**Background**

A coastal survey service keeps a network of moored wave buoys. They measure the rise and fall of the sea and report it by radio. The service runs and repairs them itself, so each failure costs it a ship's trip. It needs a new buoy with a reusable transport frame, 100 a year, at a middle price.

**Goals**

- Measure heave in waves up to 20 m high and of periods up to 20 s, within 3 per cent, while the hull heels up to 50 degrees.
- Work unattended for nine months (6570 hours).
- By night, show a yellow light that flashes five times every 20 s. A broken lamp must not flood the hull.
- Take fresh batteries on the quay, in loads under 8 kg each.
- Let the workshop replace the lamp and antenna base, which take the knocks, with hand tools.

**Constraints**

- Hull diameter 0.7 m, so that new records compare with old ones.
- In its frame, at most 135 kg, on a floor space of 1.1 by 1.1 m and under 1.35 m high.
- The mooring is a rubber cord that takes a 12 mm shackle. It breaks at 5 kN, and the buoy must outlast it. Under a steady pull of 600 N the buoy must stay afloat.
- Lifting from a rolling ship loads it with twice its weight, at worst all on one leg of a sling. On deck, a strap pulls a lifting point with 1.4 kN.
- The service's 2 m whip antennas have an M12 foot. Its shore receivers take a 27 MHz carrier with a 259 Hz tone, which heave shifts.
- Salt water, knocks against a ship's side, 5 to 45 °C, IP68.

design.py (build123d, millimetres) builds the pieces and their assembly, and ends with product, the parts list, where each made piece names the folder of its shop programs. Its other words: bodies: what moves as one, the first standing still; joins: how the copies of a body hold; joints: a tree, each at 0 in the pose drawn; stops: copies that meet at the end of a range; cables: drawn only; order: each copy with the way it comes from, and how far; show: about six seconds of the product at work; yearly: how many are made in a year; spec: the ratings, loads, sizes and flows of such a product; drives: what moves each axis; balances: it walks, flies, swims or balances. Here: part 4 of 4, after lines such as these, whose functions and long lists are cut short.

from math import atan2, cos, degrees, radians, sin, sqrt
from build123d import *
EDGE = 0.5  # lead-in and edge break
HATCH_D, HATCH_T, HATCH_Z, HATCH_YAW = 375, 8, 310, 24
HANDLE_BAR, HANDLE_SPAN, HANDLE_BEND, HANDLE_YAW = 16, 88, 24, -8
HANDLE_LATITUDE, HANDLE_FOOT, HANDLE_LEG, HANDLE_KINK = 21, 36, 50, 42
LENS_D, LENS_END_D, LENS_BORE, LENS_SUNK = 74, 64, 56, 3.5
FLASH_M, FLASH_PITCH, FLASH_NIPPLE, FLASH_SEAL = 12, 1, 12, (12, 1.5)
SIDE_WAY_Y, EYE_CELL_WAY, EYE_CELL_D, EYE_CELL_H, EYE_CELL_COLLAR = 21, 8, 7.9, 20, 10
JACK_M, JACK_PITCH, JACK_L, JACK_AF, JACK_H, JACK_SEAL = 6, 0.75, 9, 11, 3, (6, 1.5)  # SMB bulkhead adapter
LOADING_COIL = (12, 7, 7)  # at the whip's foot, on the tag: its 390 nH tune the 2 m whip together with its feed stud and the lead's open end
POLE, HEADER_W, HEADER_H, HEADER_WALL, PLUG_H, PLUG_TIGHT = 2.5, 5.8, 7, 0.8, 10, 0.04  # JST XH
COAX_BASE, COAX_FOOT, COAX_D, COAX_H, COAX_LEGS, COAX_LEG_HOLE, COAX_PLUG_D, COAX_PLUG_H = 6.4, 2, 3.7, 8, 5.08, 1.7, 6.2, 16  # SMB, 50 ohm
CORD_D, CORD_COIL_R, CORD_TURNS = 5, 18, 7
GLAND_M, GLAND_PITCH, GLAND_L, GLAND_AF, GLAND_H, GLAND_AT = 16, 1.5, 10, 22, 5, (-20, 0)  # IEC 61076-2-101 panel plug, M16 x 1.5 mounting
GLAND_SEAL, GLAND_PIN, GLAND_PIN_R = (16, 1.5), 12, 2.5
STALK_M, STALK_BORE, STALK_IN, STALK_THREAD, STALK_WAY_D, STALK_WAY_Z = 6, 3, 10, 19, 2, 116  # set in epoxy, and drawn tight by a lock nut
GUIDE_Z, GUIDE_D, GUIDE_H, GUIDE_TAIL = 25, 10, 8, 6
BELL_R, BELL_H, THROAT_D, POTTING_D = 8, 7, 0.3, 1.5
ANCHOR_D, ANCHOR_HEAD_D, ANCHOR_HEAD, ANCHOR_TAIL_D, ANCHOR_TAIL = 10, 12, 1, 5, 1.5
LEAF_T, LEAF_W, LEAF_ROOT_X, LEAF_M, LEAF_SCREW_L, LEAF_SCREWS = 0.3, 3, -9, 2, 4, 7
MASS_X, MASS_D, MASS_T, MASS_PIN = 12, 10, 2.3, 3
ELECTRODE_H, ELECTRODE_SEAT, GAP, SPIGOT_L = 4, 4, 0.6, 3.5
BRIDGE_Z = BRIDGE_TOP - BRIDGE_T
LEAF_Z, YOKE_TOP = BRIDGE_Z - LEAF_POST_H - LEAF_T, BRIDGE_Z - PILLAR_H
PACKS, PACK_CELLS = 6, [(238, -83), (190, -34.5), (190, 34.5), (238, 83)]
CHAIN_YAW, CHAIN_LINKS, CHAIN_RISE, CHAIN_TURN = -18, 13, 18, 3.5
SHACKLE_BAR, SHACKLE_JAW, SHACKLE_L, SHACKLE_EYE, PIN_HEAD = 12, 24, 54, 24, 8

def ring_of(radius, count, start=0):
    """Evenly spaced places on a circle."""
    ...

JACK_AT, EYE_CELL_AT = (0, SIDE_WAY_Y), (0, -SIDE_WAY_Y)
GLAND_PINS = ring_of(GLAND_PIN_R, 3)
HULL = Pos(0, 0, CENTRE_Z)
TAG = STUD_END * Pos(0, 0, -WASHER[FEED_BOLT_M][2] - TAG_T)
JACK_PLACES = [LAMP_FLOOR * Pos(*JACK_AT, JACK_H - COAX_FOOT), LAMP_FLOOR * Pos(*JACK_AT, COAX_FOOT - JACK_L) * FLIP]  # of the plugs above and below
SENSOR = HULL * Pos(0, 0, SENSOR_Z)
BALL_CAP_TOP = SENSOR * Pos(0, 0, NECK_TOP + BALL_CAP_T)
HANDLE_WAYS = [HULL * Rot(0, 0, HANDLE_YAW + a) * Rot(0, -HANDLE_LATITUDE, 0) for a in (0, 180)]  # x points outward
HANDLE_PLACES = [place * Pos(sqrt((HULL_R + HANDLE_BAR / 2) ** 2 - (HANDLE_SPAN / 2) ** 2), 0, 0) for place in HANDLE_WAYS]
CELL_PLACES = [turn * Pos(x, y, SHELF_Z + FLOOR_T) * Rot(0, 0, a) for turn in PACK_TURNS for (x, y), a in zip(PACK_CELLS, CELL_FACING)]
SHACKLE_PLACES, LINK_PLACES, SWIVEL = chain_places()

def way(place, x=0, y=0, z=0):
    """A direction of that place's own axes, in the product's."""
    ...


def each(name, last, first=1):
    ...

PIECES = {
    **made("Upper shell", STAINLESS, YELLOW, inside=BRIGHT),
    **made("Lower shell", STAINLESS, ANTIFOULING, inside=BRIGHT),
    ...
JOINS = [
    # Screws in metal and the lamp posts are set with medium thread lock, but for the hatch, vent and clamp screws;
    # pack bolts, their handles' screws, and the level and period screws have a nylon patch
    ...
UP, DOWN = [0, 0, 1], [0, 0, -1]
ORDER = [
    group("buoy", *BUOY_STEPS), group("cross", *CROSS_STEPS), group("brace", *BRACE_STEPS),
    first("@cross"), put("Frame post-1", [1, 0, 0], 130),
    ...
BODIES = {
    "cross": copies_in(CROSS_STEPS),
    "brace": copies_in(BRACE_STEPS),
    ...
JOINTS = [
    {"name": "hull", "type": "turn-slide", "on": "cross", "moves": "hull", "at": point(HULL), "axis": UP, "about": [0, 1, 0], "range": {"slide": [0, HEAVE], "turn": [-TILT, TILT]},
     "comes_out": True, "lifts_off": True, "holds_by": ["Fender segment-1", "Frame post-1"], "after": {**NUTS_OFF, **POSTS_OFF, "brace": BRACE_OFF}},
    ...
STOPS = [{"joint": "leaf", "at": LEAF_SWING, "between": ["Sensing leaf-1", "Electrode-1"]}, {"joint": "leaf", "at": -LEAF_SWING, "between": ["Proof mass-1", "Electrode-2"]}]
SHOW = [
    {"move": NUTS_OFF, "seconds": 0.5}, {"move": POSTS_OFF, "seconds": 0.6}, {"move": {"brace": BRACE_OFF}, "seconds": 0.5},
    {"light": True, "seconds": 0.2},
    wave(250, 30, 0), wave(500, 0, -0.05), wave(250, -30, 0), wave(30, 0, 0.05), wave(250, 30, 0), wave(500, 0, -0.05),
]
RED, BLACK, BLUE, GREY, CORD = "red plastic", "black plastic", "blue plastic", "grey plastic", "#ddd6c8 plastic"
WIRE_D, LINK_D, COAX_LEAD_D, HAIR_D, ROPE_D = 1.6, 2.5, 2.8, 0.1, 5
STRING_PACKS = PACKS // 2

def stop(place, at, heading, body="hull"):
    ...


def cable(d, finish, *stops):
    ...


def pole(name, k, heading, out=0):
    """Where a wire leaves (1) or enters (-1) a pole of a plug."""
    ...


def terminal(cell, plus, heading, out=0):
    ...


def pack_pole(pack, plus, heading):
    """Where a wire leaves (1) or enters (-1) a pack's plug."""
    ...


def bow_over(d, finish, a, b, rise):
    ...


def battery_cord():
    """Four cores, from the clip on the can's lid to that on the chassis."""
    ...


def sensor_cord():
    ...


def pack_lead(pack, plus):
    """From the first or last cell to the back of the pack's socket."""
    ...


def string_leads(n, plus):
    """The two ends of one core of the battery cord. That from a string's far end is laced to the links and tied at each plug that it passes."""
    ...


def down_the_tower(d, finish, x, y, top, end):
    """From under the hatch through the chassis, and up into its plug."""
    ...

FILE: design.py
def antenna_lead():
    """From the loading coil, to which a sleeve is shrunk on it, to the bulkhead, with one turn of slack above the flash tube: the lamp's top lifts far enough to unplug it."""
    turn = [stop(TAG * Rot(0, 0, 160 + 80 * k), (SIDE_WAY_Y - 1, 0, -7 - 4 * k), (0, 1, -0.1)) for k in range(4)]
    return cable(COAX_LEAD_D, BLACK, stop(TAG * Pos(JACK_AT), (-LOADING_COIL[0] / 2, 0, -LOADING_COIL[2] / 2), (-1, -0.3, 0)), *turn,
                 stop(TAG, (*JACK_AT, -45), (0, 0, -1)), stop(JACK_PLACES[0], (0, 0, COAX_PLUG_H), (0, 0, -1)))


def suspension(k, *lead):
    """A litz strand of 19 hard-drawn wires of 0.016. Each wire is enamelled by itself, to 0.02, and they are laid up loosely with no serving, bond or common coat,
    so the fluid lies between them. Each strand alone bears three times the dry platform, and goes on through the anchor as a lead of the accelerometer."""
    x, y = ring_of(0.6 * HAIR_D, 3)[k]
    return cable(HAIR_D, "stainless steel", stop(BALL_CAP_TOP * Pos(GLAND_AT), (*GLAND_PINS[k], -GLAND_L - GLAND_PIN), (0, 0, -1)),
                 stop(SENSOR, (-STALK_M / 2, y, STALK_WAY_Z), (1, 0, 0)), stop(SENSOR, (x, y, STALK_WAY_Z - 2), (0, 0, -1)), stop(SENSOR, (x, y, GUIDE_Z + BELL_H), (0, 0, -1)),
                 stop(SENSOR, (x, y, 0), (0, 0, -1), "platform"), stop(SENSOR, (x, y, -ANCHOR_TAIL), (0, 0, -1), "platform"),
                 *[stop(SENSOR, at, heading, "platform") for at, heading in lead])


def on_hull(bearing, r, z, heading):
    return stop(HULL * Rot(0, 0, bearing), (r, 0, z), heading)


def lashing(side):
    """One part of the rope, from the handle's leg over the fender and through the shackle."""
    knot = stop(HANDLE_PLACES[0], (HANDLE_BAR + 4, -HANDLE_SPAN / 2 + side * (HANDLE_BAR + ROPE_D) / 2, HANDLE_FOOT / 2 + 8), (0.3, 0, -1))
    crown = stop(SHACKLE_PLACES[1], (-SHACKLE_L + (SHACKLE_BAR + ROPE_D) / 2 + 1, 0, side * 3), (0, -1, 0), "swivel")
    return cable(ROPE_D, CORD, knot, on_hull(CHAIN_YAW + 1.5 * side, 372, 70, (0.6, 0, -1)), on_hull(CHAIN_YAW + 0.5 * side, 416, 22, (0.4, 0, -1)), crown)


def rope_end(spread):
    """One of the two ends that hang from the knot."""
    knot = stop(HANDLE_PLACES[0], (HANDLE_BAR + 4, -(HANDLE_SPAN + HANDLE_BAR + ROPE_D) / 2, HANDLE_FOOT / 2 + 8), (-0.5, -1, -0.3))
    return cable(ROPE_D, CORD, knot, stop(HANDLE_PLACES[0], (-6, -HANDLE_SPAN / 2 - 36, 10 + spread), (-0.4, -1, -0.5)))


def rope_tail():
    """The spare length, which hangs from the knot over the fender."""
    knot = stop(HANDLE_PLACES[0], (HANDLE_BAR + 4, -(HANDLE_SPAN - HANDLE_BAR - ROPE_D) / 2, HANDLE_FOOT / 2 + 8), (1, 0.3, -0.6))
    return cable(ROPE_D, CORD, knot, on_hull(HANDLE_YAW - 4, 392, 90, (0.3, 0.1, -1)), on_hull(HANDLE_YAW - 3, 405, 20, (0, 0, -1)), on_hull(HANDLE_YAW - 4, 404, -10, (0, -0.6, -1)))


CABLES = [
    *[bow_over(LINK_D, BLUE, terminal(k, True, 1), terminal(k + 1, False, -1), 14) for k in range(len(CELL_PLACES)) if (k + 1) % len(PACK_CELLS)],
    *[pack_lead(k, plus) for k in range(PACKS) for plus in (True, False)],
    *[bow_over(WIRE_D, BLUE, pack_pole(k, True, 1), pack_pole(k + 1, False, -1), 25) for k in range(PACKS) if (k + 1) % STRING_PACKS],
    *[lead for n in range(2) for plus in (True, False) for lead in string_leads(n, plus)],
    cable(CORD_D, BLACK, *battery_cord()), cable(CORD_D, GREY, *sensor_cord()),
    *[bow_over(WIRE_D, colour, pole("radio out", k, 1), pole("radio in", k, -1), -34 - 2 * k) for k, colour in enumerate((RED, BLACK, BLUE))],
    *[bow_over(WIRE_D, colour, pole("flasher out", k, 1), pole("flasher in", k, -1), -24 - 2 * k) for k, colour in enumerate((RED, BLACK))],
    *[down_the_tower(WIRE_D, colour, 3 * k - 1.5, 0, -LENS_SUNK - FLASH_NIPPLE, pole("lamp", k, -1)) for k, colour in enumerate((RED, BLACK))],
    *[down_the_tower(WIRE_D, colour, 3 * k - 1.5, -SIDE_WAY_Y, -HATCH_T, pole("daylight", k + 1, -1)) for k, colour in enumerate((BLACK, BLUE))],
    antenna_lead(), down_the_tower(COAX_LEAD_D, BLACK, *JACK_AT, COAX_FOOT - LENS_SUNK - JACK_L - COAX_PLUG_H, pole("antenna", 0, -1, COAX_PLUG_H - PLUG_H)),
    suspension(0, ((2, 0, -ANCHOR_TAIL - EDGE), (1, 0, 0)), ((MASS_X - MASS_D / 2, 0, BRIDGE_Z - ELECTRODE_H + 1.5), (1, 0, 0))),
    suspension(1, ((0, 2, -ANCHOR_TAIL - EDGE), (0, 1, 0)), ((3, 6, LEAF_Z), (0.5, 0, -1)), ((MASS_X - 3, 4, YOKE_TOP + ELECTRODE_H / 2), (0.6, -0.8, 0))),
    suspension(2, ((-2, 0, -ANCHOR_TAIL - EDGE), (-1, 0, 0)), ((LEAF_ROOT_X, 0, -ANCHOR_TAIL), (-1, 0, 0))),
    lashing(1), lashing(-1), rope_end(8), rope_end(-8), rope_tail(),
]

product = {
    "name": "Moored wave buoy, 0.7 m, in its transport frame",
    "yearly": 100,
    "pieces": PIECES,
    "bodies": BODIES,
    "joins": JOINS,
    "joints": JOINTS,
    "stops": STOPS,
    "drives": [],  # the waves move it; no axis has a motor
    "cables": CABLES,
    "order": ORDER,
    "show": SHOW,
    "balances": True,  # it floats upright: 368 draught, 835 N in reserve, its centre of mass 33 under the hull's centre
    # 105 kg for the buoy and an estimated 16 kg for the frame; the sphere's 8 kg of fluid is not drawn
    # The loads are the mooring cord's breaking pull, which comes only afloat; a lift from a rolling ship at twice the 135 kg allowed
    # with the frame, by both handles or all on one leg of a sling; and a ratchet strap that guys a handle down to the deck
    "spec": {"grams": 121000, "volts": 18, "watts": 0.22, "ip": 68, "run_hours": 6570,
             "loads": [{"on": "Mooring eye-1", "newtons": 5000, "way": DOWN}, *[{"on": copy, "newtons": 1325, "way": UP} for copy in each("Lifting handle", 2)],
                       *[{"on": "Lifting handle-1", "newtons": pull, "way": way(HANDLE_WAYS[0] * Rot(0, HANDLE_LATITUDE + lean, 0), z=1)} for pull, lean in ((2650, -30), (1400, 135))]]},
}
